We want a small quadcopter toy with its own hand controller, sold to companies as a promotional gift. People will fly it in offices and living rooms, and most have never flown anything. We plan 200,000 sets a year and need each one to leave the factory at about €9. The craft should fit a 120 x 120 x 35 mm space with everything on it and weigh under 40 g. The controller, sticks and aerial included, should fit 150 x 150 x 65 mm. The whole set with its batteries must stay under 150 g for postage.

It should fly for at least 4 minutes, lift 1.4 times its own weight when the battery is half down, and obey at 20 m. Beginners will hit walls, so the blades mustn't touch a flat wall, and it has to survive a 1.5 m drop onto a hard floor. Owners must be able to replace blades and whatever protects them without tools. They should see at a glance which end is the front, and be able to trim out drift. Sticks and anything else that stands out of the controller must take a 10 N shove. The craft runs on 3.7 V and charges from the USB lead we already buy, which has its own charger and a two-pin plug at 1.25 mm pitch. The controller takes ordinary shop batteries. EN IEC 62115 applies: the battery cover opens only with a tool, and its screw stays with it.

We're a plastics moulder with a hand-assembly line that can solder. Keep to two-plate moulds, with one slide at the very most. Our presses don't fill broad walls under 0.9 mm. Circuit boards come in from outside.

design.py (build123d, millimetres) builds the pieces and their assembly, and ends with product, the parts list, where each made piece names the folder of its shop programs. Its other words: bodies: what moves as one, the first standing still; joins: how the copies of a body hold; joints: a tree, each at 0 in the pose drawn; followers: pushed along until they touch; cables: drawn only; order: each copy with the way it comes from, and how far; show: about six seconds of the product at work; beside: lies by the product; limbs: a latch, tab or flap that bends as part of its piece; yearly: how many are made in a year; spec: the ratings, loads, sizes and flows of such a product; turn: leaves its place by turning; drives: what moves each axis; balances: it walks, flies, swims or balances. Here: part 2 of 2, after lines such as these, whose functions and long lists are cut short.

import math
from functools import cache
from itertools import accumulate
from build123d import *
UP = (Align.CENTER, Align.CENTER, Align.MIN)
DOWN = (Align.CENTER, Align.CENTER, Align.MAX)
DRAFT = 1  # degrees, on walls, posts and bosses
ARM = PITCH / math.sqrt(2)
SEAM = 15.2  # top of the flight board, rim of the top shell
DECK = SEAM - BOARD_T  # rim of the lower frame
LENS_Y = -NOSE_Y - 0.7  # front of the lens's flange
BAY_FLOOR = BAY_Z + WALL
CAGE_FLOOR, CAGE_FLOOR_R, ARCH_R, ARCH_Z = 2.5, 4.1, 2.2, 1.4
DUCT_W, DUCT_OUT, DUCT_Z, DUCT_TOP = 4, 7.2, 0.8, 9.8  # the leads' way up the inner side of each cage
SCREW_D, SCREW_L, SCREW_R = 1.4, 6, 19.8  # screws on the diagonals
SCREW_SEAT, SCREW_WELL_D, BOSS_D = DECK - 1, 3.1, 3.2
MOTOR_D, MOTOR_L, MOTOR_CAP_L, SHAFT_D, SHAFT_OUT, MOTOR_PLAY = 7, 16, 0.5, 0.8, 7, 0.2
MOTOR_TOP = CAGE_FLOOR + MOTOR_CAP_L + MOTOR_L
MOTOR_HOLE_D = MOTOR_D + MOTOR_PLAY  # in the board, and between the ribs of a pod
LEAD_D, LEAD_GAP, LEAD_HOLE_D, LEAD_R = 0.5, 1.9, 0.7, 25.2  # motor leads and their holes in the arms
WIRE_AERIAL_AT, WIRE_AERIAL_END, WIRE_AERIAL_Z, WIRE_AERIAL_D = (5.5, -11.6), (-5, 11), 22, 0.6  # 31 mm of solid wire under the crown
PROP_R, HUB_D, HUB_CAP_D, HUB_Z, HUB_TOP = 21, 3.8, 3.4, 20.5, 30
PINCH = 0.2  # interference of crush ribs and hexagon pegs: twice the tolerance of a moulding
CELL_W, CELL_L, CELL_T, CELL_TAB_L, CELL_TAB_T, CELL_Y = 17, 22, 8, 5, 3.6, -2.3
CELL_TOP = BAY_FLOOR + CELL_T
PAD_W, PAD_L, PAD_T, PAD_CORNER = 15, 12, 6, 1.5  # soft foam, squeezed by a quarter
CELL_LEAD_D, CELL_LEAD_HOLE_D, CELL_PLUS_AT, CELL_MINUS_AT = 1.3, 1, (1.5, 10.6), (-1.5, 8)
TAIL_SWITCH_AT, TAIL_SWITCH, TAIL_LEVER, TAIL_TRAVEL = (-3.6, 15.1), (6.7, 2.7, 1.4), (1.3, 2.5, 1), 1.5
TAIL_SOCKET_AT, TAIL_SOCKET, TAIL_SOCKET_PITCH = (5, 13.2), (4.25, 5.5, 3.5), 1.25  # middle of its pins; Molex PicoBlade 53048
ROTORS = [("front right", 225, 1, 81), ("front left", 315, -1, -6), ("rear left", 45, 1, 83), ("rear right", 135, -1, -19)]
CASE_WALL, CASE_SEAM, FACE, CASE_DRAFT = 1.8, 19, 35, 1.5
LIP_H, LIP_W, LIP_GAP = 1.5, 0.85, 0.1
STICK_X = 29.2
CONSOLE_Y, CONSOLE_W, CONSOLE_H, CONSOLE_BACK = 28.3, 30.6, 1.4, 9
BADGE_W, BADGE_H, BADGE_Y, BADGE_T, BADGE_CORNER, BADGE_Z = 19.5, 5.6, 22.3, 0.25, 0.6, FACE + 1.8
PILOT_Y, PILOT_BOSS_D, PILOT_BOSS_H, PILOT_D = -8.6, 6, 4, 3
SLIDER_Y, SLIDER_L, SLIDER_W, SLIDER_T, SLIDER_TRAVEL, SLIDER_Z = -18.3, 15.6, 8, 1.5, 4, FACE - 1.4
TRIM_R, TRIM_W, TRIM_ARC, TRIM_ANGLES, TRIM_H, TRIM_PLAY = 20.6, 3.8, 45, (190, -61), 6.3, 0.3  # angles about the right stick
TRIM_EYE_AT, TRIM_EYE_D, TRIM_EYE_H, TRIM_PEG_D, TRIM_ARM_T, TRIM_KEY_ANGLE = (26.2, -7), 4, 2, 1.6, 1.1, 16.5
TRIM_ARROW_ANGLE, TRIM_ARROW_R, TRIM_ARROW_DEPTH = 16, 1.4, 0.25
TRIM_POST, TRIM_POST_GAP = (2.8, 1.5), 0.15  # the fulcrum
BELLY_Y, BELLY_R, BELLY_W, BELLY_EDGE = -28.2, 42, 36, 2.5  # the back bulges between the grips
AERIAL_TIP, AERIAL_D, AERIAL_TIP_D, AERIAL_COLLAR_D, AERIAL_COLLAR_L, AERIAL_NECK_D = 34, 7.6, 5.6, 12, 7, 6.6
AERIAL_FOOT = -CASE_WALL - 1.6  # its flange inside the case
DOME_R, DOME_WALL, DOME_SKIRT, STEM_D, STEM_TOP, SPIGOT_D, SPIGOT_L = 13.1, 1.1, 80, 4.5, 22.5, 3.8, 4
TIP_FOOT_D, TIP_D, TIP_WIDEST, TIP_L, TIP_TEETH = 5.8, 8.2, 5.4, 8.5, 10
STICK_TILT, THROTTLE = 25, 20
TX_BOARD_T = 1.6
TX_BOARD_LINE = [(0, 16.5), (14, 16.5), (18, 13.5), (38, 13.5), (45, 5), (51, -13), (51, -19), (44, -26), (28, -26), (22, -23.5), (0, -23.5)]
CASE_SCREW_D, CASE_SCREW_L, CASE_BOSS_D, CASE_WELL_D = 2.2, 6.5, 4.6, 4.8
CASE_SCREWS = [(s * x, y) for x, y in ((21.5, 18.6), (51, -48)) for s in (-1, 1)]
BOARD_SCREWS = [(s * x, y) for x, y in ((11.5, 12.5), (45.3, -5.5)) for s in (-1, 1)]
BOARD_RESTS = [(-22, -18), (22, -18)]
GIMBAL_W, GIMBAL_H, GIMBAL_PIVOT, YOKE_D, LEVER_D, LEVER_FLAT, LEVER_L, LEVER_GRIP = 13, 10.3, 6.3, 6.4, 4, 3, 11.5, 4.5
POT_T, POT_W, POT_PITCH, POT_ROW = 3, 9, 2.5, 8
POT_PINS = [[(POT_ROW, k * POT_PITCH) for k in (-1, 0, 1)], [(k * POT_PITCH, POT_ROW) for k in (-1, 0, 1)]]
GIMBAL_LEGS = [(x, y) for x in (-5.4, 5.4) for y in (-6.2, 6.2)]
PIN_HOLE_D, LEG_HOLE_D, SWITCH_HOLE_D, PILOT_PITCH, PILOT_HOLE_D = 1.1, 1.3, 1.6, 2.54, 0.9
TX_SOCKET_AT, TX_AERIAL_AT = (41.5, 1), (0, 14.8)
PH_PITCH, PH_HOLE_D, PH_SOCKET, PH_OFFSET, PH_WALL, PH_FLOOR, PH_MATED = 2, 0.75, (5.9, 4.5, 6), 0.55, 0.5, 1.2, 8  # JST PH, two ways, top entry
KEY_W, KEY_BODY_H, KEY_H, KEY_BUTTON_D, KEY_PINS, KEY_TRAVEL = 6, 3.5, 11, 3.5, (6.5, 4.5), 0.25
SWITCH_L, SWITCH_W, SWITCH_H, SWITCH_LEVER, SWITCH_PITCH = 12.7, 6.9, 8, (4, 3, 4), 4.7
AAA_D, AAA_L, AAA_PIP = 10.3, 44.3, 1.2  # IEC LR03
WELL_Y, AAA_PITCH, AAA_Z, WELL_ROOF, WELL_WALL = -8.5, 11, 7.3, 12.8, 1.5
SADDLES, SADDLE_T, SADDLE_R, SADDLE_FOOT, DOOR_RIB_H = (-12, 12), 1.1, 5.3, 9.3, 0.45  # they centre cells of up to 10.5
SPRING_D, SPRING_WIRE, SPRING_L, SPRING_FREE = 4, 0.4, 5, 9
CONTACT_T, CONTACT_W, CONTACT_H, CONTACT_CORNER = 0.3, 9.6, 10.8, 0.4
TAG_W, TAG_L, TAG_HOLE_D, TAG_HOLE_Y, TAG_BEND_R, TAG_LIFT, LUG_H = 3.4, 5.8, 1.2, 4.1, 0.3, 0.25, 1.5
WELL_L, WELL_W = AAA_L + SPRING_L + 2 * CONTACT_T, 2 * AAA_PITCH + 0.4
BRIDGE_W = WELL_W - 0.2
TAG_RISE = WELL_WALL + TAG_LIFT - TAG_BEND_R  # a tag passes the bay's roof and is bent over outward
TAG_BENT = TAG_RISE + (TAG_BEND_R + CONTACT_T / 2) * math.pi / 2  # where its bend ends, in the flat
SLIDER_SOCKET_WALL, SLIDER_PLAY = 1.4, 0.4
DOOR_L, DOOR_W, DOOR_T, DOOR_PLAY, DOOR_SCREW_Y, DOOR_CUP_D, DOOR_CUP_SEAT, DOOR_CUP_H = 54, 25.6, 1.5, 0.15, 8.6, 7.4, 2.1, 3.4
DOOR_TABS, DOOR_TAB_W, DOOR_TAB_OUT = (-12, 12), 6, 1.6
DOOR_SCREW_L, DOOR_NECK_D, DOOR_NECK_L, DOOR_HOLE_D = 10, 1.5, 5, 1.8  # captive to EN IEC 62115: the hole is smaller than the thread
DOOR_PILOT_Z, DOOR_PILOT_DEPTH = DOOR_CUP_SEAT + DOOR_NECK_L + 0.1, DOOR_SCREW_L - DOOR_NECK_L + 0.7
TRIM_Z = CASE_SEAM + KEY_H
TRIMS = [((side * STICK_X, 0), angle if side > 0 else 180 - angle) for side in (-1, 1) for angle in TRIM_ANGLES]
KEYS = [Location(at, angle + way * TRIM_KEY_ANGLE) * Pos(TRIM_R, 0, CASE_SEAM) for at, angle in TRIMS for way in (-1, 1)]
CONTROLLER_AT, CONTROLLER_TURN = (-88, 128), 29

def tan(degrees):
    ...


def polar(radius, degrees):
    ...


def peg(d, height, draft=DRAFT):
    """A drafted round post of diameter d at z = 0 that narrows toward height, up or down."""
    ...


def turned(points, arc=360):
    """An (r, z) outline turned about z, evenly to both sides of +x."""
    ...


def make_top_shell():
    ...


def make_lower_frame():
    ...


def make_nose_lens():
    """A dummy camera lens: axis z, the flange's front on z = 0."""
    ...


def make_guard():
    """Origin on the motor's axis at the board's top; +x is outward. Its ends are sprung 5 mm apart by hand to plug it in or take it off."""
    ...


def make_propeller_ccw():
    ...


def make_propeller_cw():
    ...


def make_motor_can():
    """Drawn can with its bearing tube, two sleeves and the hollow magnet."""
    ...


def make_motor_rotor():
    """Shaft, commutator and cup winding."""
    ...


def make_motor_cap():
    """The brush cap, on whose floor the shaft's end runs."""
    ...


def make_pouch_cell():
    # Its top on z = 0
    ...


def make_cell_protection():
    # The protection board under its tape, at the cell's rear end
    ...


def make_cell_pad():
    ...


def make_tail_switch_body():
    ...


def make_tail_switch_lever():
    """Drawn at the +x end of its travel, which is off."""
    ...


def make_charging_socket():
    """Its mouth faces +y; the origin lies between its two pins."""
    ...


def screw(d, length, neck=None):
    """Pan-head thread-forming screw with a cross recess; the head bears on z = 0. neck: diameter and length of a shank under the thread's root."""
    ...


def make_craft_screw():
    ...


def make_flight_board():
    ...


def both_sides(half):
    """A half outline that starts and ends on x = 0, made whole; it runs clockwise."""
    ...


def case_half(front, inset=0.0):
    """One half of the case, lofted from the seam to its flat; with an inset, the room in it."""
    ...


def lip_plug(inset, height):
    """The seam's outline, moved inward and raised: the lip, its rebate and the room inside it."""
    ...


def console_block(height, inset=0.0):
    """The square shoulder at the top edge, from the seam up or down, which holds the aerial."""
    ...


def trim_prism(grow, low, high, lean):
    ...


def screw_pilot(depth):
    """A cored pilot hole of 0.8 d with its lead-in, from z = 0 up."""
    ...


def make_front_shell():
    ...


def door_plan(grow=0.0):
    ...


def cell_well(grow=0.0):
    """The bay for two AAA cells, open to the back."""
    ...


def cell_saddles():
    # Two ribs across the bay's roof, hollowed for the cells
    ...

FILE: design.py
@cache
def belly(inset=0.0):
    """The bulge of the back between the grips; with an inset, the room in it."""
    r, top, arc = BELLY_R - inset, CASE_SEAM - 2, math.degrees(BELLY_W / BELLY_R)
    with BuildPart() as bulge:
        with BuildSketch(Plane.XZ.rotated((0, 0, -90 - arc / 2))) as side:
            Polygon((r - 8, inset), (r - (top - inset) * tan(DRAFT), inset), (r, top), (r - 8, top), align=None)
            fillet(side.vertices().group_by(Axis.Y)[0].sort_by(Axis.X)[-1], BELLY_EDGE - inset)
        revolve(axis=Axis.Z, revolution_arc=arc)
    return bulge.part.moved(Pos(0, BELLY_Y + BELLY_R))


@cache
def make_rear_shell():
    # The back with its cell bay, door seat and screw wells
    seat, door_edge = CASE_SEAM - TX_BOARD_T, WELL_Y - DOOR_W / 2
    with BuildPart() as room:
        add(case_half(False, CASE_WALL))
        add(belly(CASE_WALL))
        add(lip_plug(CASE_WALL, LIP_H + 1))
        add(console_block(CONSOLE_BACK + CASE_WALL - CASE_SEAM, CASE_WALL))
        with Locations((0, CONSOLE_Y - 5, CASE_SEAM)):
            Box(CONSOLE_W + 1 - 2 * CASE_WALL, 7, LIP_H + 1, align=UP)
        add(cell_well(WELL_WALL), mode=Mode.SUBTRACT)
        extrude(door_plan(1.4), amount=DOOR_T + 1.6, mode=Mode.SUBTRACT)
        with Locations((0, DOOR_SCREW_Y)):
            add(peg(DOOR_CUP_D + 3.4, DOOR_CUP_H + 1.5), mode=Mode.SUBTRACT)
            add(peg(CASE_BOSS_D + 0.6, DOOR_PILOT_Z + DOOR_PILOT_DEPTH + 1.3), mode=Mode.SUBTRACT)
        with Locations([(x, y, CASE_SEAM) for x, y in CASE_SCREWS]):
            add(peg(CASE_WELL_D + 2.6, -CASE_SEAM, -0.7), mode=Mode.SUBTRACT)
        with Locations([(x, y, seat) for x, y in BOARD_RESTS]):
            add(peg(2.4, WELL_ROOF + 1 - seat, -DRAFT), mode=Mode.SUBTRACT)
    with BuildPart() as shell:
        add(case_half(False))
        add(belly())
        add(lip_plug(CASE_WALL - LIP_W + 0.1, LIP_H))
        add(console_block(CONSOLE_BACK - CASE_SEAM))
        add(room.part, mode=Mode.SUBTRACT)
        add(cell_well(), mode=Mode.SUBTRACT)
        extrude(door_plan(DOOR_PLAY), amount=DOOR_T, mode=Mode.SUBTRACT)
        with Locations((0, DOOR_SCREW_Y)):
            add(peg(DOOR_CUP_D + 0.4, DOOR_CUP_H), mode=Mode.SUBTRACT)
        with Locations((0, DOOR_SCREW_Y, DOOR_PILOT_Z)):
            add(peg(CASE_SCREW_D + 0.3, -DOOR_PILOT_Z, -DRAFT), mode=Mode.SUBTRACT)
            add(screw_pilot(DOOR_PILOT_DEPTH), mode=Mode.SUBTRACT)
        add(cell_saddles())
        with Locations([(x, y, seat) for x, y in CASE_SCREWS]):
            add(peg(CASE_WELL_D, -CASE_SEAM, -0.7), mode=Mode.SUBTRACT)
            Cylinder(CASE_SCREW_D / 2 + 0.15, 4, mode=Mode.SUBTRACT)
        # the door's tabs pass through the ledge and hook under the back wall
        with Locations([(x, door_edge - DOOR_TAB_OUT - 0.6, CASE_WALL) for x in DOOR_TABS]):
            Box(DOOR_TAB_W + 0.6, 6, 2.4, align=(Align.CENTER, Align.MIN, Align.MIN), mode=Mode.SUBTRACT)
        with Locations([(x, door_edge - DOOR_PLAY, 0) for x in DOOR_TABS]):
            Box(DOOR_TAB_W + 0.6, 4, CASE_WALL, align=(Align.CENTER, Align.MIN, Align.MIN), mode=Mode.SUBTRACT)
        # lugs behind which the contacts slide, clear of the cells' ends, and slots for their tags
        for end, ys in ((1, (-WELL_W / 2, 0, WELL_W / 2)), (-1, (-WELL_W / 2, WELL_W / 2))):
            with Locations([(end * (WELL_L / 2 - CONTACT_T - 0.55), WELL_Y + y, WELL_ROOF) for y in ys]):
                Box(0.9, 3.2, LUG_H, align=DOWN)
        with Locations([(end * (WELL_L / 2 - 0.5), WELL_Y + side * AAA_PITCH / 2, WELL_ROOF) for end, side in ((1, 1), (1, -1), (-1, 0))]):
            Box(1, TAG_W + 0.2, WELL_WALL, align=UP, mode=Mode.SUBTRACT)
        with Locations((0, CONSOLE_Y, CASE_SEAM)):
            Cylinder(AERIAL_NECK_D / 2, 6, rotation=(90, 0, 0), mode=Mode.SUBTRACT)
    return shell.part


@cache
def make_battery_door():
    # Hooked in by two tabs and shut by a captive screw; two ribs keep the cells in their saddles
    edge = WELL_Y - DOOR_W / 2
    with BuildPart() as door:
        extrude(door_plan(), amount=DOOR_T)
        with Locations((0, DOOR_SCREW_Y)):
            add(peg(DOOR_CUP_D, DOOR_CUP_H))
            add(peg(CASE_WELL_D, DOOR_CUP_SEAT), mode=Mode.SUBTRACT)
            Hole(DOOR_HOLE_D / 2)
        with Locations([(x, WELL_Y, DOOR_T) for x in SADDLES]):
            Box(SADDLE_T, AAA_PITCH + 5, DOOR_RIB_H, align=UP)
        for x in DOOR_TABS:
            with BuildSketch(Plane.YZ.offset(x)):
                Polygon((edge + 1.4, DOOR_T), (edge + 1.3, CASE_WALL + 1.2), (edge - DOOR_TAB_OUT, CASE_WALL + 1.2), (edge - DOOR_TAB_OUT, CASE_WALL + 0.4),
                        (edge - 0.6, CASE_WALL + 0.05), (edge, CASE_WALL + 0.05), (edge, DOOR_T), align=None)
            extrude(amount=DOOR_TAB_W / 2, both=True)
    return door.part


def make_badge():
    with BuildPart() as badge:
        with BuildSketch():
            RectangleRounded(BADGE_W, BADGE_H, BADGE_CORNER)
        extrude(amount=BADGE_T)
    return badge.part


@cache
def make_aerial_stub():
    """Axis z, the collar's shoulder on z = 0."""
    neck, tip = AERIAL_NECK_D / 2 - 0.1, AERIAL_TIP_D / 2
    with BuildPart() as stub:
        with BuildSketch(Plane.XZ):
            with BuildLine():
                outside = Polyline((0, AERIAL_TIP), (0, AERIAL_TIP - 1.6), (1.3, AERIAL_TIP - 2.2), (2.2, AERIAL_FOOT), (neck + 1.4, AERIAL_FOOT),
                                   (neck + 1.4, -CASE_WALL - 0.2), (neck, -CASE_WALL - 0.2), (neck, 0), (AERIAL_COLLAR_D / 2, 0),
                                   (AERIAL_COLLAR_D / 2, AERIAL_COLLAR_L - 3), (AERIAL_COLLAR_D / 2 - 1, AERIAL_COLLAR_L - 0.4), (AERIAL_D / 2, AERIAL_COLLAR_L),
                                   (tip - 0.1, AERIAL_TIP - 9.5), (tip + 0.1, AERIAL_TIP - 8), (tip + 0.1, AERIAL_TIP - 2.8))
                TangentArc(outside @ 0, outside @ 1, tangent=(1, 0))
            make_face()
            with Locations((tip + 0.25, AERIAL_TIP - 5.2), (tip + 0.25, AERIAL_TIP - 7.2)):
                Circle(0.5, mode=Mode.SUBTRACT)
        revolve(axis=Axis.Z)
    return stub.part


def lever_section(fit=0.0):
    with BuildSketch() as section:
        Circle(LEVER_D / 2 + fit)
        Rectangle(LEVER_FLAT + 2 * fit, 2 * LEVER_D, mode=Mode.INTERSECT)
    return section.sketch


@cache
def make_stick():
    """Domed skirt and stem, which runs into the tip at its full width; the origin is the gimbal's pivot."""
    inner, socket, foot, top = DOME_R - DOME_WALL, LEVER_D / 2 + 1.3, LEVER_L - LEVER_GRIP, STEM_TOP + SPIGOT_L
    with BuildPart() as stick:
        with BuildSketch(Plane.XZ) as side:
            Circle(DOME_R)
            Circle(inner, mode=Mode.SUBTRACT)
            with Locations((0, polar(DOME_R, DOME_SKIRT)[0])):
                Rectangle(2 * DOME_R, 2 * DOME_R, align=Align.MIN, mode=Mode.INTERSECT)
            Polygon((0, foot), (socket - 0.4, foot), (socket, foot + 0.6), (socket + 0.1, inner + 0.2), (STEM_D / 2 + 0.7, DOME_R - 0.3), (STEM_D / 2, DOME_R + 0.6),
                    (SPIGOT_D / 2, STEM_TOP), (SPIGOT_D / 2 - 0.03, top - 0.3), (SPIGOT_D / 2 - 0.3, top), (0, top), align=None)
        revolve(axis=Axis.Z)
        with BuildSketch(Plane.XY.offset(foot)):
            add(lever_section(-0.02))  # pressed on the lever's flats; the dome keeps it captive under the face
        extrude(amount=LEVER_GRIP, mode=Mode.SUBTRACT)
        with Locations((0, 0, LEVER_L)):
            add(peg(1.6, 5), mode=Mode.SUBTRACT)
    return stick.part


@cache
def make_stick_tip():
    bore = SPIGOT_D / 2 + 0.02
    with BuildPart() as tip:
        add(turned([(bore, 0.3), (bore + 0.2, 0), (TIP_FOOT_D / 2, 0), (TIP_FOOT_D / 2 + 0.4, 3.2), (TIP_D / 2, TIP_WIDEST),
                    (TIP_D / 2 - 0.1, TIP_L), (TIP_D / 2 - 1.3, TIP_L), (TIP_D / 2 - 1.9, SPIGOT_L + 1.9), (0, SPIGOT_L + 1.3), (0, SPIGOT_L),
                    (bore - 0.03, SPIGOT_L)]))
        # three sharp crush ribs with a lead-in grip the stem
        with BuildSketch(Plane.XY.offset(0.4)), PolarLocations((SPIGOT_D - PINCH) / 2, 3):
            Polygon((0, 0), (0.3, -0.3), (0.3, 0.3), align=None)
        extrude(amount=SPIGOT_L - 0.4)
        add(turned([(0, 0.3), (bore, 0.3), (bore - 0.2, 1.3), (0, 1.3)]), mode=Mode.SUBTRACT)
        with BuildPart(mode=Mode.PRIVATE) as notch:
            with BuildSketch(Plane.YZ.offset(1.5)):
                Polygon((-0.2, TIP_L - 1.5), (0.2, TIP_L - 1.5), (0.75, TIP_L + 0.1), (-0.75, TIP_L + 0.1), align=None)
            extrude(amount=TIP_D / 2)
        with PolarLocations(0, TIP_TEETH):
            add(notch.part, mode=Mode.SUBTRACT)
    return tip.part


@cache
def make_trim_rocker():
    """Origin on the stick's axis, level with the tops of its two push switches."""
    with BuildPart() as rocker:
        add(trim_prism(0, 0, TRIM_H, 0.1))
        add(trim_prism(-1.1, 0, TRIM_H - 1.6, 0.08), mode=Mode.SUBTRACT)
        with BuildSketch(Plane.YZ.offset(TRIM_R)):
            Polygon((0, TRIM_H - 0.45), (0.4, TRIM_H + 0.1), (-0.4, TRIM_H + 0.1), align=None)
        extrude(amount=TRIM_W, both=True, mode=Mode.SUBTRACT)
        # an arrow is sunk into each end
        with BuildSketch(Plane.XY.offset(TRIM_H)):
            for way in (-1, 1):
                with Locations(polar(TRIM_R, way * TRIM_ARROW_ANGLE)):
                    RegularPolygon(TRIM_ARROW_R, 3, rotation=way * (TRIM_ARROW_ANGLE + 90))
        extrude(amount=-TRIM_ARROW_DEPTH, taper=20, mode=Mode.SUBTRACT)
        # a post under its middle meets the board before the switches close, so that only one can close at a time
        with BuildSketch(Plane.XY.offset(TRIM_H - 1.5)):
            with Locations((TRIM_R, 0)):
                Rectangle(*TRIM_POST)
        extrude(amount=TRIM_POST_GAP - KEY_H - TRIM_H + 1.5, taper=0.7)
        fillet(rocker.faces().sort_by(Axis.Z)[0].edges().filter_by(Axis.X), 0.4)
        # two lugs stop it under the face
        with PolarLocations(TRIM_R + TRIM_W / 2, 2, -TRIM_KEY_ANGLE, 4 * TRIM_KEY_ANGLE):
            add(peg(1.9, FACE - CASE_WALL - TRIM_Z - 0.4))
        # an angled spring arm, soft enough to take up the switches' tolerance, and the eye that is pressed on its peg
        with BuildSketch():
            with BuildLine():
                FilletPolyline((TRIM_R + TRIM_W / 2 - 0.5, 0), (TRIM_EYE_AT[0], 0), TRIM_EYE_AT, radius=1.2)
            trace(line_width=TRIM_ARM_T)
        extrude(amount=TRIM_ARM_T, dir=(0, 0, 1))
        with Locations(TRIM_EYE_AT):
            add(peg(TRIM_EYE_D, TRIM_EYE_H))
            Hole(TRIM_PEG_D / 2)
    return rocker.part


@cache
def make_power_slider():
    """Origin under the middle of its plate."""
    x, y, _ = SWITCH_LEVER
    reach = SLIDER_Z - CASE_SEAM - SWITCH_H - 0.8
    with BuildPart() as slider:
        with BuildSketch():
            RectangleRounded(SLIDER_L, SLIDER_W, 0.8)
        extrude(amount=SLIDER_T, taper=3)
        with BuildSketch(Plane.XZ) as rib:
            with Locations((0, SLIDER_T - 0.2)):
                Trapezoid(3.8, 1.7, 72, align=(Align.CENTER, Align.MIN))
            fillet(rib.vertices().group_by(Axis.Y)[-1], 0.6)
        extrude(amount=SLIDER_W / 2 - 0.2, both=True)
        # the socket that is pressed on the switch's lever by two crush ribs
        with BuildSketch():
            RectangleRounded(x + 2 * SLIDER_SOCKET_WALL, y + 2 * SLIDER_SOCKET_WALL, 0.6)
        extrude(amount=-reach, taper=DRAFT)
        with BuildSketch(Plane.XY.offset(-reach)):
            Rectangle(x + 0.2, y + 0.2)
        extrude(amount=reach, taper=0.6, mode=Mode.SUBTRACT)
        with BuildSketch(), PolarLocations((y - PINCH) / 2, 2, 90):
            Polygon((0, 0), (0.4, -0.5), (0.4, 0.5), align=None)
        extrude(amount=0.5 - reach)
    return slider.part


def contact_blank(width, hole):
    # As stamped: flat, with its shoulders on y = 0
    with BuildPart() as blank:
        with BuildSketch() as plan:
            Rectangle(width, CONTACT_H, align=(Align.CENTER, Align.MAX))
            Rectangle(TAG_W, TAG_L, align=(Align.CENTER, Align.MIN))
            fillet(plan.vertices(), CONTACT_CORNER)
            if hole:
                with Locations((0, TAG_HOLE_Y)):
                    Circle(TAG_HOLE_D / 2, mode=Mode.SUBTRACT)
        extrude(amount=CONTACT_T)
    return blank.part


def contact_plate(width, hole):
    # As fitted: its tag is bent over the bay's roof and keeps it in
    blank, bend = contact_blank(width, hole), Axis((0, TAG_RISE, CONTACT_T + TAG_BEND_R), (1, 0, 0))
    end = blank.split(Plane.XZ.offset(-TAG_BENT), Keep.BOTTOM).moved(Pos(0, TAG_RISE - TAG_BENT)).rotate(bend, 90)
    with BuildPart() as plate:
        add(blank)
        split(bisect_by=Plane.XZ.offset(-TAG_RISE))
        revolve(plate.faces().sort_by(Axis.Y)[-1], bend, 90)
        add(end)
    return plate.part


def make_cell_contact():
    return contact_plate(CONTACT_W, True)


def make_cell_bridge():
    return contact_plate(BRIDGE_W, False)


def make_cell_spring():
    # At its fitted length
    with BuildPart() as spring:
        Cylinder(SPRING_D / 2, SPRING_L, align=UP)
        Hole(SPRING_D / 2 - SPRING_WIRE)
    return spring.part


# The bought parts on the controller's board stand on z = 0
def make_gimbal_frame():
    """A stick module's steel frame with its two potentiometers; the square opening in its top ends the lever's swing."""
    opening = 2 * ((GIMBAL_H - GIMBAL_PIVOT) * tan(STICK_TILT) + LEVER_D / 2 / math.cos(math.radians(STICK_TILT)))
    with BuildPart() as frame:
        Box(GIMBAL_W, GIMBAL_W, GIMBAL_H, align=UP)
        with Locations((0, 0, 1.5)):
            Box(GIMBAL_W - 2, GIMBAL_W - 2, GIMBAL_H - 2, align=UP, mode=Mode.SUBTRACT)
        with Locations((0, 0, GIMBAL_H)):
            Box(opening, opening, 2, mode=Mode.SUBTRACT)
        with PolarLocations(GIMBAL_W / 2, 2, 0, 180):
            Box(POT_T, POT_W, GIMBAL_H, align=(Align.MIN, Align.CENTER, Align.MIN))
        with Locations((0, 0, GIMBAL_PIVOT)):
            Cylinder(1.55, GIMBAL_W + 0.2, rotation=(0, 90, 0), mode=Mode.SUBTRACT)
        with Locations(*POT_PINS[0], *POT_PINS[1], *GIMBAL_LEGS):
            Box(0.6, 0.6, 3, align=DOWN)
    return frame.part


def make_gimbal_yoke():
    """It swings about x; the origin is the pivot."""
    with BuildPart() as yoke:
        Cylinder(YOKE_D / 2, GIMBAL_W - 2.1, rotation=(0, 90, 0))
        Cylinder(1.5, GIMBAL_W, rotation=(0, 90, 0))
        Box(8, LEVER_D + 0.1, 2 * YOKE_D, mode=Mode.SUBTRACT)
        Cylinder(0.85, 2 * YOKE_D, rotation=(90, 0, 0), mode=Mode.SUBTRACT)
    return yoke.part


def make_gimbal_lever():
    """It swings about y in the yoke; the origin is the pivot."""
    with BuildPart() as lever:
        with Locations((0, 0, -2)):
            Cylinder(LEVER_D / 2, LEVER_L - LEVER_GRIP + 1.5, align=UP)
        extrude(lever_section(), amount=LEVER_L)
        Cylinder(0.8, YOKE_D - 0.4, rotation=(90, 0, 0))
    return lever.part


def make_key_body():
    with BuildPart() as body:
        Box(KEY_W, KEY_W, KEY_BODY_H, align=UP)
        with Locations((0, 0, KEY_BODY_H)):
            Hole(KEY_BUTTON_D / 2 + 0.05, 1.5 + KEY_TRAVEL)
        with Locations((0, 0, 1.3)), GridLocations(*KEY_PINS, 2, 2):
            Box(0.6, 0.6, 4.3, align=DOWN)
    return body.part


def make_key_button():
    with BuildPart() as button:
        with Locations((0, 0, KEY_H)):
            Cylinder(KEY_BUTTON_D / 2, KEY_H - KEY_BODY_H + 1.5, align=DOWN)
        chamfer(button.faces().sort_by(Axis.Z)[-1].edges(), 0.15)
    return button.part


def make_power_switch_body():
    with BuildPart() as body:
        Box(SWITCH_L, SWITCH_W, SWITCH_H, align=UP)
        with Locations((0, 0, SWITCH_H)):
            Box(SWITCH_LEVER[0] + SLIDER_TRAVEL, SWITCH_LEVER[1] + 0.2, 2, mode=Mode.SUBTRACT)
        with GridLocations(SWITCH_PITCH, 0, 3, 1):
            Box(1.2, 0.4, 3.2, align=DOWN)
    return body.part


def make_power_switch_lever():
    """Drawn at the +x end of its travel, which is off."""
    x, y, out = SWITCH_LEVER
    with BuildPart() as lever:
        with Locations((SLIDER_TRAVEL / 2, 0, SWITCH_H - 0.95)):
            Box(x, y, out + 0.95, align=UP)
    return lever.part


def make_pilot_lamp():
    """A 3 mm LED that stands on its legs, with its flange under the face."""
    flange = FACE - CASE_SEAM - 0.2
    with BuildPart() as lamp:
        with BuildSketch(Plane.XZ):
            with BuildLine():
                side = Polyline((0, flange + 5.2), (0, flange), (1.9, flange), (1.9, flange + 1), (PILOT_D / 2, flange + 1), (PILOT_D / 2, flange + 3.7))
                TangentArc(side @ 0, side @ 1, tangent=(1, 0))
            make_face()
        revolve(axis=Axis.Z)
        with Locations((0, 0, flange)), GridLocations(PILOT_PITCH, 0, 2, 1):
            Box(0.5, 0.5, flange + 2.8, align=DOWN)
    return lamp.part


def make_aaa_cell():
    r, top = AAA_D / 2, AAA_L - AAA_PIP
    with BuildPart() as cell:
        add(turned([(0, 0), (r - 0.4, 0), (r, 0.5), (r, top - 0.5), (r - 0.4, top), (1.85, top), (1.85, AAA_L), (0, AAA_L)]))
    return cell.part


def make_case_screw():
    return screw(CASE_SCREW_D, CASE_SCREW_L)


def make_door_screw():
    # Its thread cuts through the door's hole once; then its neck runs loose there
    return screw(CASE_SCREW_D, DOOR_SCREW_L, (DOOR_NECK_D, DOOR_NECK_L))


def make_cell_socket():
    """JST B2B-PH-K: the origin lies between its two pins, and the slot in one side keys the plug."""
    w, deep, h = PH_SOCKET
    with BuildPart() as socket:
        with Locations((0, PH_OFFSET)):
            Box(w, deep, h, align=UP)
        with Locations((0, PH_OFFSET, PH_FLOOR)):
            Box(w - 2 * PH_WALL, deep - 2 * PH_WALL, h, align=UP, mode=Mode.SUBTRACT)
            Box(PH_PITCH, deep, h, align=(Align.CENTER, Align.MAX, Align.MIN), mode=Mode.SUBTRACT)
        with Locations((0, 0, h - 1)), GridLocations(PH_PITCH, 0, 2, 1):
            Box(0.5, 0.5, h + 2.4, align=DOWN)
    return socket.part


def make_cell_plug():
    """JST PHR-2 with its two crimped contacts, as it sits in the socket."""
    w, deep, h = PH_SOCKET
    with BuildPart() as plug:
        with Locations((0, PH_OFFSET, PH_FLOOR)):
            Box(w - 2 * PH_WALL - 0.1, deep - 2 * PH_WALL - 0.1, h - PH_FLOOR + 0.1, align=UP)
            Box(PH_PITCH - 0.2, deep / 2, h - PH_FLOOR + 0.1, align=(Align.CENTER, Align.MAX, Align.MIN))
        with Locations((0, PH_OFFSET, PH_MATED)):
            Box(w - 0.1, deep, PH_MATED - h - 0.1, align=DOWN)
        with GridLocations(PH_PITCH, 0, 2, 1):
            Box(0.46, 0.46, h - 0.5, align=UP, mode=Mode.SUBTRACT)
    return plug.part


def controller_board_outline():
    with BuildSketch() as plan:
        Polygon(*both_sides(TX_BOARD_LINE)[::-1], align=None)
        fillet(plan.vertices().filter_by(lambda v: abs(v.X) > 1), 2)
    return plan.sketch


@cache
def make_controller_board():
    # It carries the stick modules, the switches and the lamp
    with BuildPart() as board:
        extrude(controller_board_outline(), amount=TX_BOARD_T)
        with Locations(BOARD_SCREWS):
            Hole(CASE_SCREW_D / 2 + 0.1)
        with GridLocations(2 * STICK_X, 0, 2, 1):
            with Locations(*POT_PINS[0], *POT_PINS[1]):
                Hole(PIN_HOLE_D / 2)
            with Locations(GIMBAL_LEGS):
                Hole(LEG_HOLE_D / 2)
        with Locations([key * Pos(0, 0, -CASE_SEAM) for key in KEYS]), GridLocations(*KEY_PINS, 2, 2):
            Hole(PIN_HOLE_D / 2)
        with Locations((0, SLIDER_Y)), GridLocations(SWITCH_PITCH, 0, 3, 1):
            Hole(SWITCH_HOLE_D / 2)
        with Locations((0, PILOT_Y)), GridLocations(PILOT_PITCH, 0, 2, 1):
            Hole(PILOT_HOLE_D / 2)
        with Locations(TX_SOCKET_AT), GridLocations(0, PH_PITCH, 1, 2):
            Hole(PH_HOLE_D / 2)
        with Locations(TX_AERIAL_AT):
            Hole(PIN_HOLE_D / 2)
    return board.part


# ================================================================ places

PODS = [Location(polar(ARM, direction), direction) for _, direction, _, _ in ROTORS]
MOTORS = [pod * Pos(0, 0, MOTOR_TOP) for pod in PODS]
HUBS = [Location((*polar(ARM, direction), HUB_Z), blades) for _, direction, _, blades in ROTORS]
TX = Location(CONTROLLER_AT, CONTROLLER_TURN)
GIMBALS = [TX * Pos(side * STICK_X, 0, CASE_SEAM) for side in (-1, 1)]
STICKS = [gimbal * Pos(0, 0, GIMBAL_PIVOT) * Rot(-forward, 0, 0) for gimbal, forward in zip(GIMBALS, (THROTTLE, 0))]
ROCKERS = [TX * Location((*at, TRIM_Z), angle) for at, angle in TRIMS]
UPPER_Y, LOWER_Y = WELL_Y + AAA_PITCH / 2, WELL_Y - AAA_PITCH / 2  # the two cells
CONTACT_X = WELL_L / 2 - CONTACT_T
FROM_BELOW = Rot(180, 0, 0)
CELL_SOCKET = TX * Location((*TX_SOCKET_AT, CASE_SEAM - TX_BOARD_T), 90) * FROM_BELOW


def upright(end, y):
    """A contact plate with its back to the cell bay's wall at that end."""
    return TX * Plane((end * CONTACT_X, y, WELL_ROOF), x_dir=(0, end, 0), z_dir=(end, 0, 0)).location


if __name__ == "__main__":
    can, rotor, cap, craft_screw, case_screw = make_motor_can(), make_motor_rotor(), make_motor_cap(), make_craft_screw(), make_case_screw()
    gimbal, yoke, lever, key_body, key_button = make_gimbal_frame(), make_gimbal_yoke(), make_gimbal_lever(), make_key_body(), make_key_button()
    contact, spring, aaa = make_cell_contact(), make_cell_spring(), make_aaa_cell()
    assembly = Compound(children=[
        Location() * make_lower_frame(),  # Lower frame-1
        Location() * make_top_shell(),  # Top shell-1
        Pos(0, 0, DECK) * make_flight_board(),  # Flight board-1
        Location((0, LENS_Y, SEAM), (90, 0, 0)) * make_nose_lens(),  # Nose lens-1
        *[pod * Pos(0, 0, SEAM) * make_guard() for pod in PODS],  # Guard
        *[place * can for place in MOTORS[0::2]],  # Motor can CCW
        *[place * rotor for place in MOTORS[0::2]],  # Motor rotor CCW
        *[place * cap for place in MOTORS[0::2]],  # Motor cap CCW
        *[place * can for place in MOTORS[1::2]],  # Motor can CW
        *[place * rotor for place in MOTORS[1::2]],  # Motor rotor CW
        *[place * cap for place in MOTORS[1::2]],  # Motor cap CW
        HUBS[0] * make_propeller_ccw(),  # Red propeller CCW-1
        HUBS[1] * make_propeller_cw(),  # Red propeller CW-1
        HUBS[2] * make_propeller_ccw(),  # Black propeller CCW-1
        HUBS[3] * make_propeller_cw(),  # Black propeller CW-1
        Pos(0, CELL_Y, DECK - PAD_T) * make_cell_pad(),  # Cell pad-1
        Pos(0, CELL_Y, CELL_TOP) * make_pouch_cell(),  # Flight cell-1
        Pos(0, CELL_Y, CELL_TOP) * make_cell_protection(),  # Cell protection-1
        Pos(*TAIL_SWITCH_AT, SEAM) * make_tail_switch_body(),  # Tail switch body-1
        Pos(*TAIL_SWITCH_AT, SEAM) * make_tail_switch_lever(),  # Tail switch lever-1
        Pos(*TAIL_SOCKET_AT, SEAM) * make_charging_socket(),  # Charging socket-1
        *[Pos(*polar(SCREW_R, direction), SCREW_SEAT) * FROM_BELOW * craft_screw for _, direction, _, _ in ROTORS],  # Craft screw
        TX * make_rear_shell(),  # Rear shell-1
        TX * make_front_shell(),  # Front shell-1
        TX * make_battery_door(),  # Battery door-1
        TX * Pos(0, BADGE_Y, BADGE_Z) * make_badge(),  # Badge-1
        TX * Location((0, CONSOLE_Y, CASE_SEAM), (-90, 0, 0)) * make_aerial_stub(),  # Aerial stub-1
        TX * Pos(0, 0, CASE_SEAM - TX_BOARD_T) * make_controller_board(),  # Controller board-1
        GIMBALS[0] * gimbal,  # Throttle gimbal frame-1
        STICKS[0] * yoke,  # Throttle gimbal yoke-1
        STICKS[0] * lever,  # Throttle gimbal lever-1
        GIMBALS[1] * gimbal,  # Gimbal frame-1
        STICKS[1] * yoke,  # Gimbal yoke-1
        STICKS[1] * lever,  # Gimbal lever-1
        *[place * make_stick() for place in STICKS],  # Stick
        *[place * Pos(0, 0, STEM_TOP) * make_stick_tip() for place in STICKS],  # Stick tip
        *[place * make_trim_rocker() for place in ROCKERS],  # Trim rocker
        *[TX * place * key_body for place in KEYS],  # Trim switch body
        *[TX * place * key_button for place in KEYS],  # Trim switch button
        TX * Pos(0, SLIDER_Y, CASE_SEAM) * make_power_switch_body(),  # Power switch body-1
        TX * Pos(0, SLIDER_Y, CASE_SEAM) * make_power_switch_lever(),  # Power switch lever-1
        TX * Pos(SLIDER_TRAVEL / 2, SLIDER_Y, SLIDER_Z + 0.15) * make_power_slider(),  # Power slider-1
        TX * Pos(0, PILOT_Y, CASE_SEAM) * make_pilot_lamp(),  # Pilot lamp-1
        CELL_SOCKET * make_cell_socket(),  # Cell socket-1
        CELL_SOCKET * make_cell_plug(),  # Cell plug-1
        *[upright(1, y) * contact for y in (UPPER_Y, LOWER_Y)],  # Cell contact
        upright(-1, WELL_Y) * make_cell_bridge(),  # Cell bridge-1
        TX * Location((-CONTACT_X, UPPER_Y, AAA_Z), (0, 90, 0)) * spring,  # Cell spring-1
        TX * Location((CONTACT_X, LOWER_Y, AAA_Z), (0, -90, 0)) * spring,  # Cell spring-2
        TX * Location((SPRING_L - CONTACT_X, UPPER_Y, AAA_Z), (0, 90, 0)) * aaa,  # AAA cell-1
        TX * Location((CONTACT_X - SPRING_L, LOWER_Y, AAA_Z), (0, -90, 0)) * aaa,  # AAA cell-2
        *[TX * Pos(x, y, CASE_SEAM - TX_BOARD_T) * FROM_BELOW * case_screw for x, y in BOARD_SCREWS + CASE_SCREWS],  # Controller screw
        TX * Pos(0, DOOR_SCREW_Y, DOOR_CUP_SEAT) * FROM_BELOW * make_door_screw(),  # Door screw-1
    ])


# ================================================================ product

def point(place, x=0.0, y=0.0, z=0.0):
    return [round(v, 3) for v in (place * Pos(x, y, z)).position]


def way(place, x, y, z):
    return [round(v, 4) for v in (place * Pos(x, y, z)).position - place.position]


def copies(name, count):
    return [f"{name}-{k + 1}" for k in range(count)]


def made(folder, material, finish, **more):
    return {"folder": folder, "material": material, "finish": finish, **more}

def bought(name, material, finish, grams):
    return {"bought": name, "material": material, "finish": finish, "grams": grams}


def motor(part, k):
    return f"Motor {part} {'CW' if k % 2 else 'CCW'}-{k // 2 + 1}"


def motor_lead(pod, side, colour):
    """From the brush cap up the cage's duct, through the board's slot beside the can, and over in an arch into its hole in the arm."""
    across, hole, beside = -side * LEAD_GAP / 2, LEAD_R - ARM, -MOTOR_HOLE_D / 2 - LEAD_D
    return {"d": LEAD_D, "finish": f"{colour} pvc", "through": [
        ["frame", point(pod, -MOTOR_D / 2 + 0.1, across / 2, CAGE_FLOOR + 0.35), way(pod, -1, 0, 0)],
        ["frame", point(pod, -5.5, across / 2, CAGE_FLOOR + 2.6), Z_UP],
        ["frame", point(pod, -5.3, across / 2, DUCT_TOP - 0.3), Z_UP],
        ["frame", point(pod, beside, across / 2, SEAM), Z_UP],
        ["frame", point(pod, (beside + hole) / 2, 0.75 * across, SEAM + 1.8), way(pod, -1, 0, 0)],
        ["frame", point(pod, hole, across, SEAM), Z_DOWN]]}


def cell_lead(side, at, colour):
    """From the protection board in a slack loop, 27 mm long, over the cell and up into the flight board."""
    rear, tab = CELL_Y + CELL_L / 2, BAY_FLOOR + 1.2 + CELL_TAB_T
    return {"d": CELL_LEAD_D, "finish": f"{colour} silicone", "through": [
        ["frame", [side * 1.5, rear + 4, tab], [side, 0.2, 0.4]],
        ["frame", [side * 9.6, rear + 0.5, CELL_TOP + 0.8], [0, -1, 0.2]],
        ["frame", [side * 5.6, rear - 3.9, CELL_TOP + 1], [-side, 0, 0]],
        ["frame", [*at, DECK], Z_UP]]}


def craft_aerial():
    """A quarter wave at 2.4 GHz: it rises from the radio and runs back under the crown, 7 mm over the board and 12 over the cell, and ends free."""
    foot, run = Vector(WIRE_AERIAL_AT), (Vector(WIRE_AERIAL_END) - Vector(WIRE_AERIAL_AT)).normalized()
    heading, knee = [round(v, 3) for v in run], [round(v, 2) for v in foot + 3 * run][:2]
    return {"d": WIRE_AERIAL_D, "finish": "white pvc", "through": [
        ["frame", [*WIRE_AERIAL_AT, SEAM], Z_UP], ["frame", [*WIRE_AERIAL_AT, WIRE_AERIAL_Z - 3], Z_UP],
        ["frame", [*knee, WIRE_AERIAL_Z], heading], ["frame", [*WIRE_AERIAL_END, WIRE_AERIAL_Z], heading]]}


def contact_lead(y, side, colour):
    """From a contact's tag to the plug. Its length lets the halves lie side by side; the slack is laid in the right grip."""
    z = 8 + 1.5 * side
    return {"d": 1, "finish": f"{colour} pvc", "through": [
        ["frame", point(upright(1, y), 0, WELL_WALL + TAG_LIFT, CONTACT_T + TAG_BEND_R + TAG_HOLE_Y - TAG_BENT), Z_DOWN],
        ["frame", point(TX, 31, y - 5, z), way(TX, 0.3, -1, 0)],
        ["frame", point(TX, 42, -36, z), way(TX, 0.5, -1, 0)],
        ["frame", point(TX, 48, -40, z), way(TX, 1, 0, 0)],
        ["frame", point(TX, 51, -32, z), way(TX, -0.2, 1, 0)],
        ["frame", point(TX, 43, -8, 5.6 - 0.6 * side), way(TX, -0.3, 1, 0)],
        ["frame", point(CELL_SOCKET, side * PH_PITCH / 2, 0, PH_MATED), Z_UP]]}


def aerial_wire():
    """A quarter wave at 2.4 GHz, from the board into the stub, where it ends free."""
    run = [(TX_AERIAL_AT[1] + 3, CASE_SEAM + 2.5), (CONSOLE_Y - 3, CASE_SEAM), (CONSOLE_Y + 14, CASE_SEAM)]
    return {"d": 0.6, "finish": "white pvc", "through": [
        ["frame", point(TX, *TX_AERIAL_AT, CASE_SEAM), [0, 0, 1]], *[["frame", point(TX, 0, y, z), way(TX, 0, 1, 0)] for y, z in run]]}


CCW_MOTOR = "coreless motor 7 x 16, shaft 0.8, 3.7 V, 55000 rpm free, 3 A stalled, anticlockwise, black and white leads"
CW_MOTOR = "coreless motor 7 x 16, shaft 0.8, 3.7 V, 55000 rpm free, 3 A stalled, clockwise, red and blue leads"
FLIGHT_CELL = "lithium polymer pouch cell 801727, 3.7 V, 200 mAh, 30 C, with leads and protection board (cuts at 4.28 V, 2.8 V and 8 A)"
TAIL_SLIDE = "slide switch SPDT, surface mount, 6.7 x 2.7, 1.5 mm travel, right angle, lever 2.5 long, 0.3 A"
GIMBAL = "two-axis joystick module 13 x 13 with two 10k potentiometers, self-centring type: a spring on each axis"
THROTTLE_GIMBAL = "two-axis joystick module 13 x 13 with two 10k potentiometers, throttle type: friction and no spring on the yoke, a spring on the lever"
KEY = "momentary push switch, 6 mm square, 11 high, four pins, 1.6 N, 50 mA"
POWER_SLIDE = "detented slide switch 1P2T, body 12.7 x 6.9 x 8, 4 mm travel, 3 A"
PROPELLERS = ["Red propeller CCW-1", "Red propeller CW-1", "Black propeller CCW-1", "Black propeller CW-1"]
STICK_AXES = [("throttle", "yaw", THROTTLE), ("pitch", "roll", 0)]
MODULES = [[f"{kind} {part}-1" for part in ("frame", "yoke", "lever")] for kind in ("Throttle gimbal", "Gimbal")]
TRIM_SWING = math.floor(10 * math.degrees(KEY_TRAVEL / (polar(TRIM_R, TRIM_KEY_ANGLE)[1] + KEY_BUTTON_D / 2))) / 10
CASE_FINISH = "#2c2e36 plastic"
Z_UP, Z_DOWN = [0, 0, 1], [0, 0, -1]

bodies, joints = {"frame": ["Lower frame-1"]}, []
for k, (name, direction, sense, _) in enumerate(ROTORS):
    bodies[f"{name} rotor"] = [motor("rotor", k), PROPELLERS[k]]
    joints.append({"name": name, "type": "hinge", "on": "frame", "moves": f"{name} rotor", "at": point(MOTORS[k]), "axis": [0, 0, sense]})
# The throttle stays where it is left, by its module's friction; the other three axes are held over by hand and spring back
for k, (along, across, forward) in enumerate(STICK_AXES):
    frame, yoke, lever = MODULES[k]
    bodies[f"{along} yoke"], bodies[f"{across} stick"] = [yoke], [lever, f"Stick-{k + 1}", f"Stick tip-{k + 1}"]
    joints.append({"name": along, "type": "hinge", "on": "frame", "moves": f"{along} yoke", "at": point(STICKS[k]), "axis": way(STICKS[k], -1, 0, 0),
                   "range": [-STICK_TILT - forward, STICK_TILT - forward], "holds_by": [frame, yoke] if along == "throttle" else "hand"})
    joints.append({"name": across, "type": "hinge", "on": f"{along} yoke", "moves": f"{across} stick", "at": point(STICKS[k]), "axis": way(STICKS[k], 0, 1, 0),
                   "range": [-STICK_TILT, STICK_TILT], "after": {along: -forward}, "holds_by": "hand"})
for k, place in enumerate(KEYS):
    bodies[f"trim button {k + 1}"] = [f"Trim switch button-{k + 1}"]
    joints.append({"name": f"trim switch {k + 1}", "type": "slide", "on": "frame", "moves": f"trim button {k + 1}", "at": point(TX * place, 0, 0, KEY_BODY_H),
                   "axis": Z_DOWN, "range": [0, KEY_TRAVEL]})
bodies["power slider"], bodies["tail lever"] = ["Power switch lever-1", "Power slider-1"], ["Tail switch lever-1"]
joints.append({"name": "controller power", "type": "slide", "on": "frame", "moves": "power slider", "at": point(TX, 0, SLIDER_Y, CASE_SEAM + SWITCH_H),
               "axis": way(TX, -1, 0, 0), "range": [0, SLIDER_TRAVEL], "holds_by": ["Power switch body-1", "Power switch lever-1"]})
joints.append({"name": "craft power", "type": "slide", "on": "frame", "moves": "tail lever", "at": [*TAIL_SWITCH_AT, SEAM + 0.7], "axis": [-1, 0, 0],
               "range": [0, TAIL_TRAVEL], "holds_by": ["Tail switch body-1", "Tail switch lever-1"]})


def rotors(front_right, front_left, rear_left, rear_right):
    """How many turns each rotor has made."""
    return {name: 360 * turns for (name, *_), turns in zip(ROTORS, (front_right, front_left, rear_left, rear_right))}


product = {
    "name": "Mini quadcopter toy with controller",
    "yearly": 200000,
    "pieces": {
        "Lower frame": made("lower_frame", "ABS", "#f1f2f7 plastic"),
        "Top shell": made("top_shell", "ABS", "#a50d12 paint"),
        "Flight board": made("flight_board", "FR4", "#9a9e9c plastic"),
        "Nose lens": made("nose_lens", "PC", "#33363c plastic"),
        "Guard": made("guard", "PP", "#14161e plastic"),
        "Red propeller CCW": made("propeller_ccw", "PP", "#e0200f plastic"),
        "Red propeller CW": made("propeller_cw", "PP", "#e0200f plastic"),
        "Black propeller CCW": made("propeller_ccw", "PP", "#1e212a plastic"),
        "Black propeller CW": made("propeller_cw", "PP", "#1e212a plastic"),
        "Cell pad": made("cell_pad", "foam", "black foam"),
        "Motor can CCW": bought(CCW_MOTOR, "steel, nickel plated", "nickel", 2.2),
        "Motor rotor CCW": bought(CCW_MOTOR, "copper winding on a steel shaft", "copper", 0.45),
        "Motor cap CCW": bought(CCW_MOTOR, "pa6", "black plastic", 0.15),
        "Motor can CW": bought(CW_MOTOR, "steel, nickel plated", "nickel", 2.2),
        "Motor rotor CW": bought(CW_MOTOR, "copper winding on a steel shaft", "copper", 0.45),
        "Motor cap CW": bought(CW_MOTOR, "pa6", "#d5e0a8 plastic", 0.15),
        "Flight cell": bought(FLIGHT_CELL, "foil pouch, lithium polymer", "silver foil", 4.8),
        "Cell protection": bought(FLIGHT_CELL, "circuit board under polyimide tape", "yellow tape", 0.4),
        "Tail switch body": bought(TAIL_SLIDE, "tinned steel", "steel", 0.06),
        "Tail switch lever": bought(TAIL_SLIDE, "pom", "black plastic", 0.01),
        "Charging socket": bought("wire-to-board socket, 2 pins, 1.25 mm pitch, right angle, 1 A (Molex 53048-0210)", "pa6", "white plastic", 0.07),
        "Craft screw": {"bought": f"TAPPING {SCREW_D}x{SCREW_L}"},
        "Rear shell": made("rear_shell", "ABS", CASE_FINISH),
        "Front shell": made("front_shell", "ABS", CASE_FINISH),
        "Battery door": made("battery_door", "ABS", CASE_FINISH),
        "Badge": made("badge", "PET", "#08080a plastic"),
        "Aerial stub": made("aerial_stub", "ABS", CASE_FINISH),
        "Controller board": made("controller_board", "FR4", "green"),
        "Stick": made("stick", "ABS", "#1c1e24 plastic"),
        "Stick tip": made("stick_tip", "ABS", "#101114 plastic"),
        "Trim rocker": made("trim_rocker", "ABS", CASE_FINISH),
        "Power slider": made("power_slider", "ABS", CASE_FINISH),
        "Cell contact": made("cell_contact", "steel DC01", "nickel", set=True),
        "Cell bridge": made("cell_bridge", "steel DC01", "nickel", set=True),
        "Cell spring": made("cell_spring", "spring steel", "nickel"),
        "Throttle gimbal frame": bought(THROTTLE_GIMBAL, "tinned steel", "steel", 3.6),
        "Throttle gimbal yoke": bought(THROTTLE_GIMBAL, "pom", "white plastic", 0.3),
        "Throttle gimbal lever": bought(THROTTLE_GIMBAL, "pom", "black plastic", 0.2),
        "Gimbal frame": bought(GIMBAL, "tinned steel", "steel", 3.6),
        "Gimbal yoke": bought(GIMBAL, "pom", "white plastic", 0.3),
        "Gimbal lever": bought(GIMBAL, "pom", "black plastic", 0.2),
        "Trim switch body": bought(KEY, "pa6", "black plastic", 0.25),
        "Trim switch button": bought(KEY, "pom", "grey plastic", 0.1),
        "Power switch body": bought(POWER_SLIDE, "zinc steel", "zinc steel", 1.54),
        "Power switch lever": bought(POWER_SLIDE, "pom", "black plastic", 0.3),
        "Pilot lamp": bought("red LED 3 mm, 2 V 5 mA, long legs", "epoxy", "#d01a10 plastic", 0.15),
        "Cell socket": bought("wire-to-board socket, 2 pins, 2 mm pitch, top entry, keyed, 2 A (JST B2B-PH-K-S)", "pa6", "white plastic", 0.1),
        "Cell plug": bought("wire-to-board plug with crimped contacts, 2 pins, 2 mm pitch, keyed, 2 A (JST PHR-2)", "pa6", "white plastic", 0.1),
        "AAA cell": {"bought": "CELL AAA", "grams": 11.5},
        "Controller screw": {"bought": f"TAPPING {CASE_SCREW_D}x{CASE_SCREW_L}"},
        "Door screw": {**bought(f"captive pan-head screw for plastics {CASE_SCREW_D} x {DOOR_SCREW_L}, necked to {DOOR_NECK_D}", "zinc steel", "zinc steel", 0.3),
                       "threads": [{"male": True, "d": CASE_SCREW_D, "pitch": -1, "from": [0, 0, -DOOR_NECK_L], "to": [0, 0, -DOOR_SCREW_L]}]},
    },
    "bodies": bodies,
    "joints": joints,
    # A rocker tilts about its other button, and its whole arm bends and twists
    "limbs": [{"name": f"trim {k + 1}", "of": f"Trim rocker-{k + 1}",
                "box": [[TRIM_R - TRIM_W, -TRIM_R / 2, -KEY_H], [TRIM_R + TRIM_W / 2 + 1.2, TRIM_R / 2, TRIM_H + 1]],
                "at": point(place, TRIM_R + TRIM_W / 2 + 1.2, 0, TRIM_ARM_T / 2), "axis": way(place, 1, 0, 0), "range": [-TRIM_SWING, TRIM_SWING]}
              for k, place in enumerate(ROCKERS)],
    "followers": [{"joint": f"trim switch {k + 1}", "between": [f"Trim switch button-{k + 1}", f"trim {k // 2 + 1}"], "toward": -1} for k in range(8)],
    # With the cell at 3.7 V behind 0.12 ohm a propeller runs at 26500 rpm on 0.6 mN m and 1.15 A. The four lift 56 g, or 51 g less their wash on
    # the body: 1.6 times the craft's 32 g. A full cell gives 28500 rpm and 1.8 times. It hovers at 21000 rpm for 5 minutes
    "drives": [{"joint": name, "by": [motor("can", k), motor("rotor", k)], "rated": 0.00064, "peak": 0.0017, "speed": 6 * 28500}
               for k, (name, *_) in enumerate(ROTORS)],
    "joins": [
        ["Top shell-1", "Lower frame-1", "snap"],
        *[[motor("can", k), "Lower frame-1", "press"] for k in range(4)],
        *[[guard, "Top shell-1", "press"] for guard in copies("Guard", 4)],
        *[[PROPELLERS[k], motor("rotor", k), "press"] for k in range(4)],
        ["Cell pad-1", "Flight board-1", "glue"], ["Cell protection-1", "Flight cell-1", "solder"],
        *[[part, "Flight board-1", "solder"] for part in ("Tail switch body-1", "Charging socket-1")],
        *[[part, "Controller board-1", "solder"]
          for part in (MODULES[0][0], MODULES[1][0], *copies("Trim switch body", 8), "Power switch body-1", "Pilot lamp-1", "Cell socket-1")],
        ["Cell plug-1", "Cell socket-1", "press"],
        *[[f"Stick-{k + 1}", MODULES[k][2], "press"] for k in range(2)],
        *[[f"Stick tip-{k}", f"Stick-{k}", "press"] for k in (1, 2)],
        *[[rocker, "Front shell-1", "press"] for rocker in copies("Trim rocker", 4)],
        ["Power slider-1", "Power switch lever-1", "press"],
        ["Badge-1", "Front shell-1", "glue"],
        ["Cell spring-1", "Cell bridge-1", "solder"], ["Cell spring-2", "Cell contact-2", "solder"],
    ],
    # Rails of the craft
    #   VBAT 3.7 V from the flight cell (6 A), 2.2 A in hover and 5.2 A at full throttle: cell leads to J1; J2 takes a USB lead with its own charger
    #   +3V0 from regulator U4, 40 mA, behind the tail switch: processor U1, inertial sensor U2 (I2C), radio U3 (SPI) with its wire aerial, four lamps
    #   each motor: plus on VBAT, minus on its transistor Q1 to Q4 (5 A, flyback diode D1 to D4), by two leads to M1 to M4
    #   shunt R15 in the cell's return lets U1 read the current, up to 12 A, as each pulse ends: it ramps the motors to keep the mean sum under 5.5 A,
    #   and stops all four within 0.1 s when one takes 0.6 A more than its pulse width asks (a jammed propeller), until the throttle is closed;
    #   the cell's own 8 A cut-off is for shorts
    #   no brakes, encoders or stop button: with the tail switch open the gates are pulled down and the motors are dead
    # Rail of the controller
    #   3 V from two AAA cells, 60 mA, by two leads and a keyed plug to J1, through fuse F1 and the power switch (D3 guards against reversed cells):
    #   processor, radio, four stick potentiometers, eight trim switches, lamp and beeper; the radio's wire aerial lies in the stub
    "cables": [
        *[motor_lead(pod, side, colour) for pod, (_, _, sense, _) in zip(PODS, ROTORS)
          for side, colour in zip((-1, 1), ("white", "black") if sense > 0 else ("red", "blue"))],
        cell_lead(1, CELL_PLUS_AT, "red"), cell_lead(-1, CELL_MINUS_AT, "black"),
        contact_lead(UPPER_Y, 1, "red"), contact_lead(LOWER_Y, -1, "black"),
        aerial_wire(), craft_aerial(),
    ],
    # Each motor is pressed down to its cage's floor with its leads laid in the duct. The board comes over the cans and the standing leads,
    # which are soldered from above, the cell's last. The controller's leads are soldered to the contacts in the open rear shell, and plugged in
    # before it is closed. Propellers and guards come off by hand; a motor or the flight cell is changed with the top shell off
    "order": [
        {"put": ["Lower frame-1"]},
        *[{"put": [motor(part, k) for part in ("can", "rotor", "cap")], "from": Z_UP, "travel": 20} for k in range(4)],
        {"put": ["Flight cell-1", "Cell protection-1"], "from": Z_UP, "travel": 26},
        {"group": "flight board", "steps": [
            {"put": ["Flight board-1"]},
            {"put": ["Tail switch body-1", "Tail switch lever-1"], "from": Z_UP, "travel": 10},
            {"put": ["Charging socket-1"], "from": Z_UP, "travel": 10},
            {"put": ["Cell pad-1"], "from": Z_DOWN, "travel": 10}]},
        {"put": ["@flight board"], "from": Z_UP, "travel": 22},
        {"put": ["Nose lens-1"], "from": Z_UP, "travel": 15},
        {"group": "canopy", "steps": [{"put": ["Top shell-1"]}, {"put": copies("Guard", 4), "from": Z_DOWN, "travel": 15}]},
        {"put": ["@canopy"], "from": Z_UP, "travel": 20},
        {"put": copies("Craft screw", 4), "from": Z_DOWN, "travel": 22},
        {"put": PROPELLERS, "from": Z_UP, "travel": 15},
        {"group": "controller board", "steps": [
            {"put": ["Controller board-1"]},
            *[{"put": [f"Trim switch body-{k}", f"Trim switch button-{k}"], "from": Z_UP, "travel": 20} for k in range(1, 9)],
            {"put": ["Power switch body-1", "Power switch lever-1"], "from": Z_UP, "travel": 20},
            {"put": ["Pilot lamp-1"], "from": Z_UP, "travel": 20},
            {"put": ["Cell socket-1"], "from": Z_DOWN, "travel": 10},
            *[{"put": module, "from": Z_UP, "travel": 25} for module in MODULES],
            *[{"put": [f"Stick-{k + 1}"], "from": way(STICKS[k], 0, 0, 1), "travel": 25} for k in range(2)]]},
        {"group": "minus contact", "steps": [{"put": ["Cell contact-2"]}, {"put": ["Cell spring-2"], "from": way(TX, -1, 0, 0), "travel": 10}]},
        {"group": "bridge", "steps": [{"put": ["Cell bridge-1"]}, {"put": ["Cell spring-1"], "from": way(TX, 1, 0, 0), "travel": 10}]},
        {"group": "back", "steps": [
            {"put": ["Rear shell-1"]},
            *[{"put": [part], "from": Z_DOWN, "travel": 20} for part in ("Cell contact-1", "@minus contact", "@bridge")]]},
        {"group": "controller", "steps": [
            {"put": ["Front shell-1"]},
            {"put": copies("Trim rocker", 4), "from": Z_DOWN, "travel": 22},
            {"put": ["@controller board"], "path": [[0, 0, -9], way(TX, 0, -3, -10), [0, 0, -21]]},
            {"put": copies("Controller screw", 8)[:4], "from": Z_DOWN, "travel": 12},
            {"put": ["Aerial stub-1"], "from": Z_DOWN, "travel": 12},
            {"put": ["Cell plug-1"], "from": Z_DOWN, "travel": 10},
            {"put": ["@back"], "from": Z_DOWN, "travel": 20},
            {"put": copies("Controller screw", 8)[4:], "from": Z_DOWN, "travel": 28},
            {"put": ["Power slider-1"], "from": Z_UP, "travel": 30},
            *[{"put": [f"Stick tip-{k + 1}"], "from": way(STICKS[k], 0, 0, 1), "travel": 12} for k in range(2)],
            {"put": ["Badge-1"], "from": Z_UP, "travel": 20},
            {"put": copies("AAA cell", 2), "from": Z_DOWN, "travel": 15},
            {"put": ["Battery door-1"], "turn": {"at": point(TX, 0, WELL_Y - DOOR_W / 2, DOOR_T), "axis": way(TX, -1, 0, 0), "angle": 15},
             "path": [way(TX, 0, 2.5, -0.8), [0, 0, -10]]},
            {"put": ["Door screw-1"], "from": Z_DOWN, "travel": 15}]},
        {"put": ["@controller"], "from": Z_UP, "travel": 60},
    ],
    "show": [
        {"move": {"craft power": TAIL_TRAVEL, "controller power": SLIDER_TRAVEL, "throttle": -STICK_TILT - THROTTLE}, "seconds": 0.8},
        {"light": True, "seconds": 0.3},
        {"move": {"throttle": 0, **rotors(3, 3, 3, 3)}, "seconds": 1.3, "steady": True},
        {"move": {"pitch": 22, **rotors(6, 6, 8, 8)}, "seconds": 1, "steady": True},
        {"move": {"pitch": 0, "roll": 22, **rotors(9, 11, 13, 11)}, "seconds": 1, "steady": True},
        {"move": {"roll": 0, "yaw": 20, **rotors(14, 14, 18, 14)}, "seconds": 1, "steady": True},
        {"move": {"yaw": 0, "trim 3": TRIM_SWING, **rotors(16, 16, 20, 16)}, "seconds": 0.5, "steady": True},
        {"move": {"trim 3": 0, "throttle": -THROTTLE, **rotors(17, 17, 21, 17)}, "seconds": 0.5, "steady": True},
    ],
    "balances": True,
    "beside": ["Rear shell-1"],
    "spec": {"grams": 135, "volts": 3.7},
}
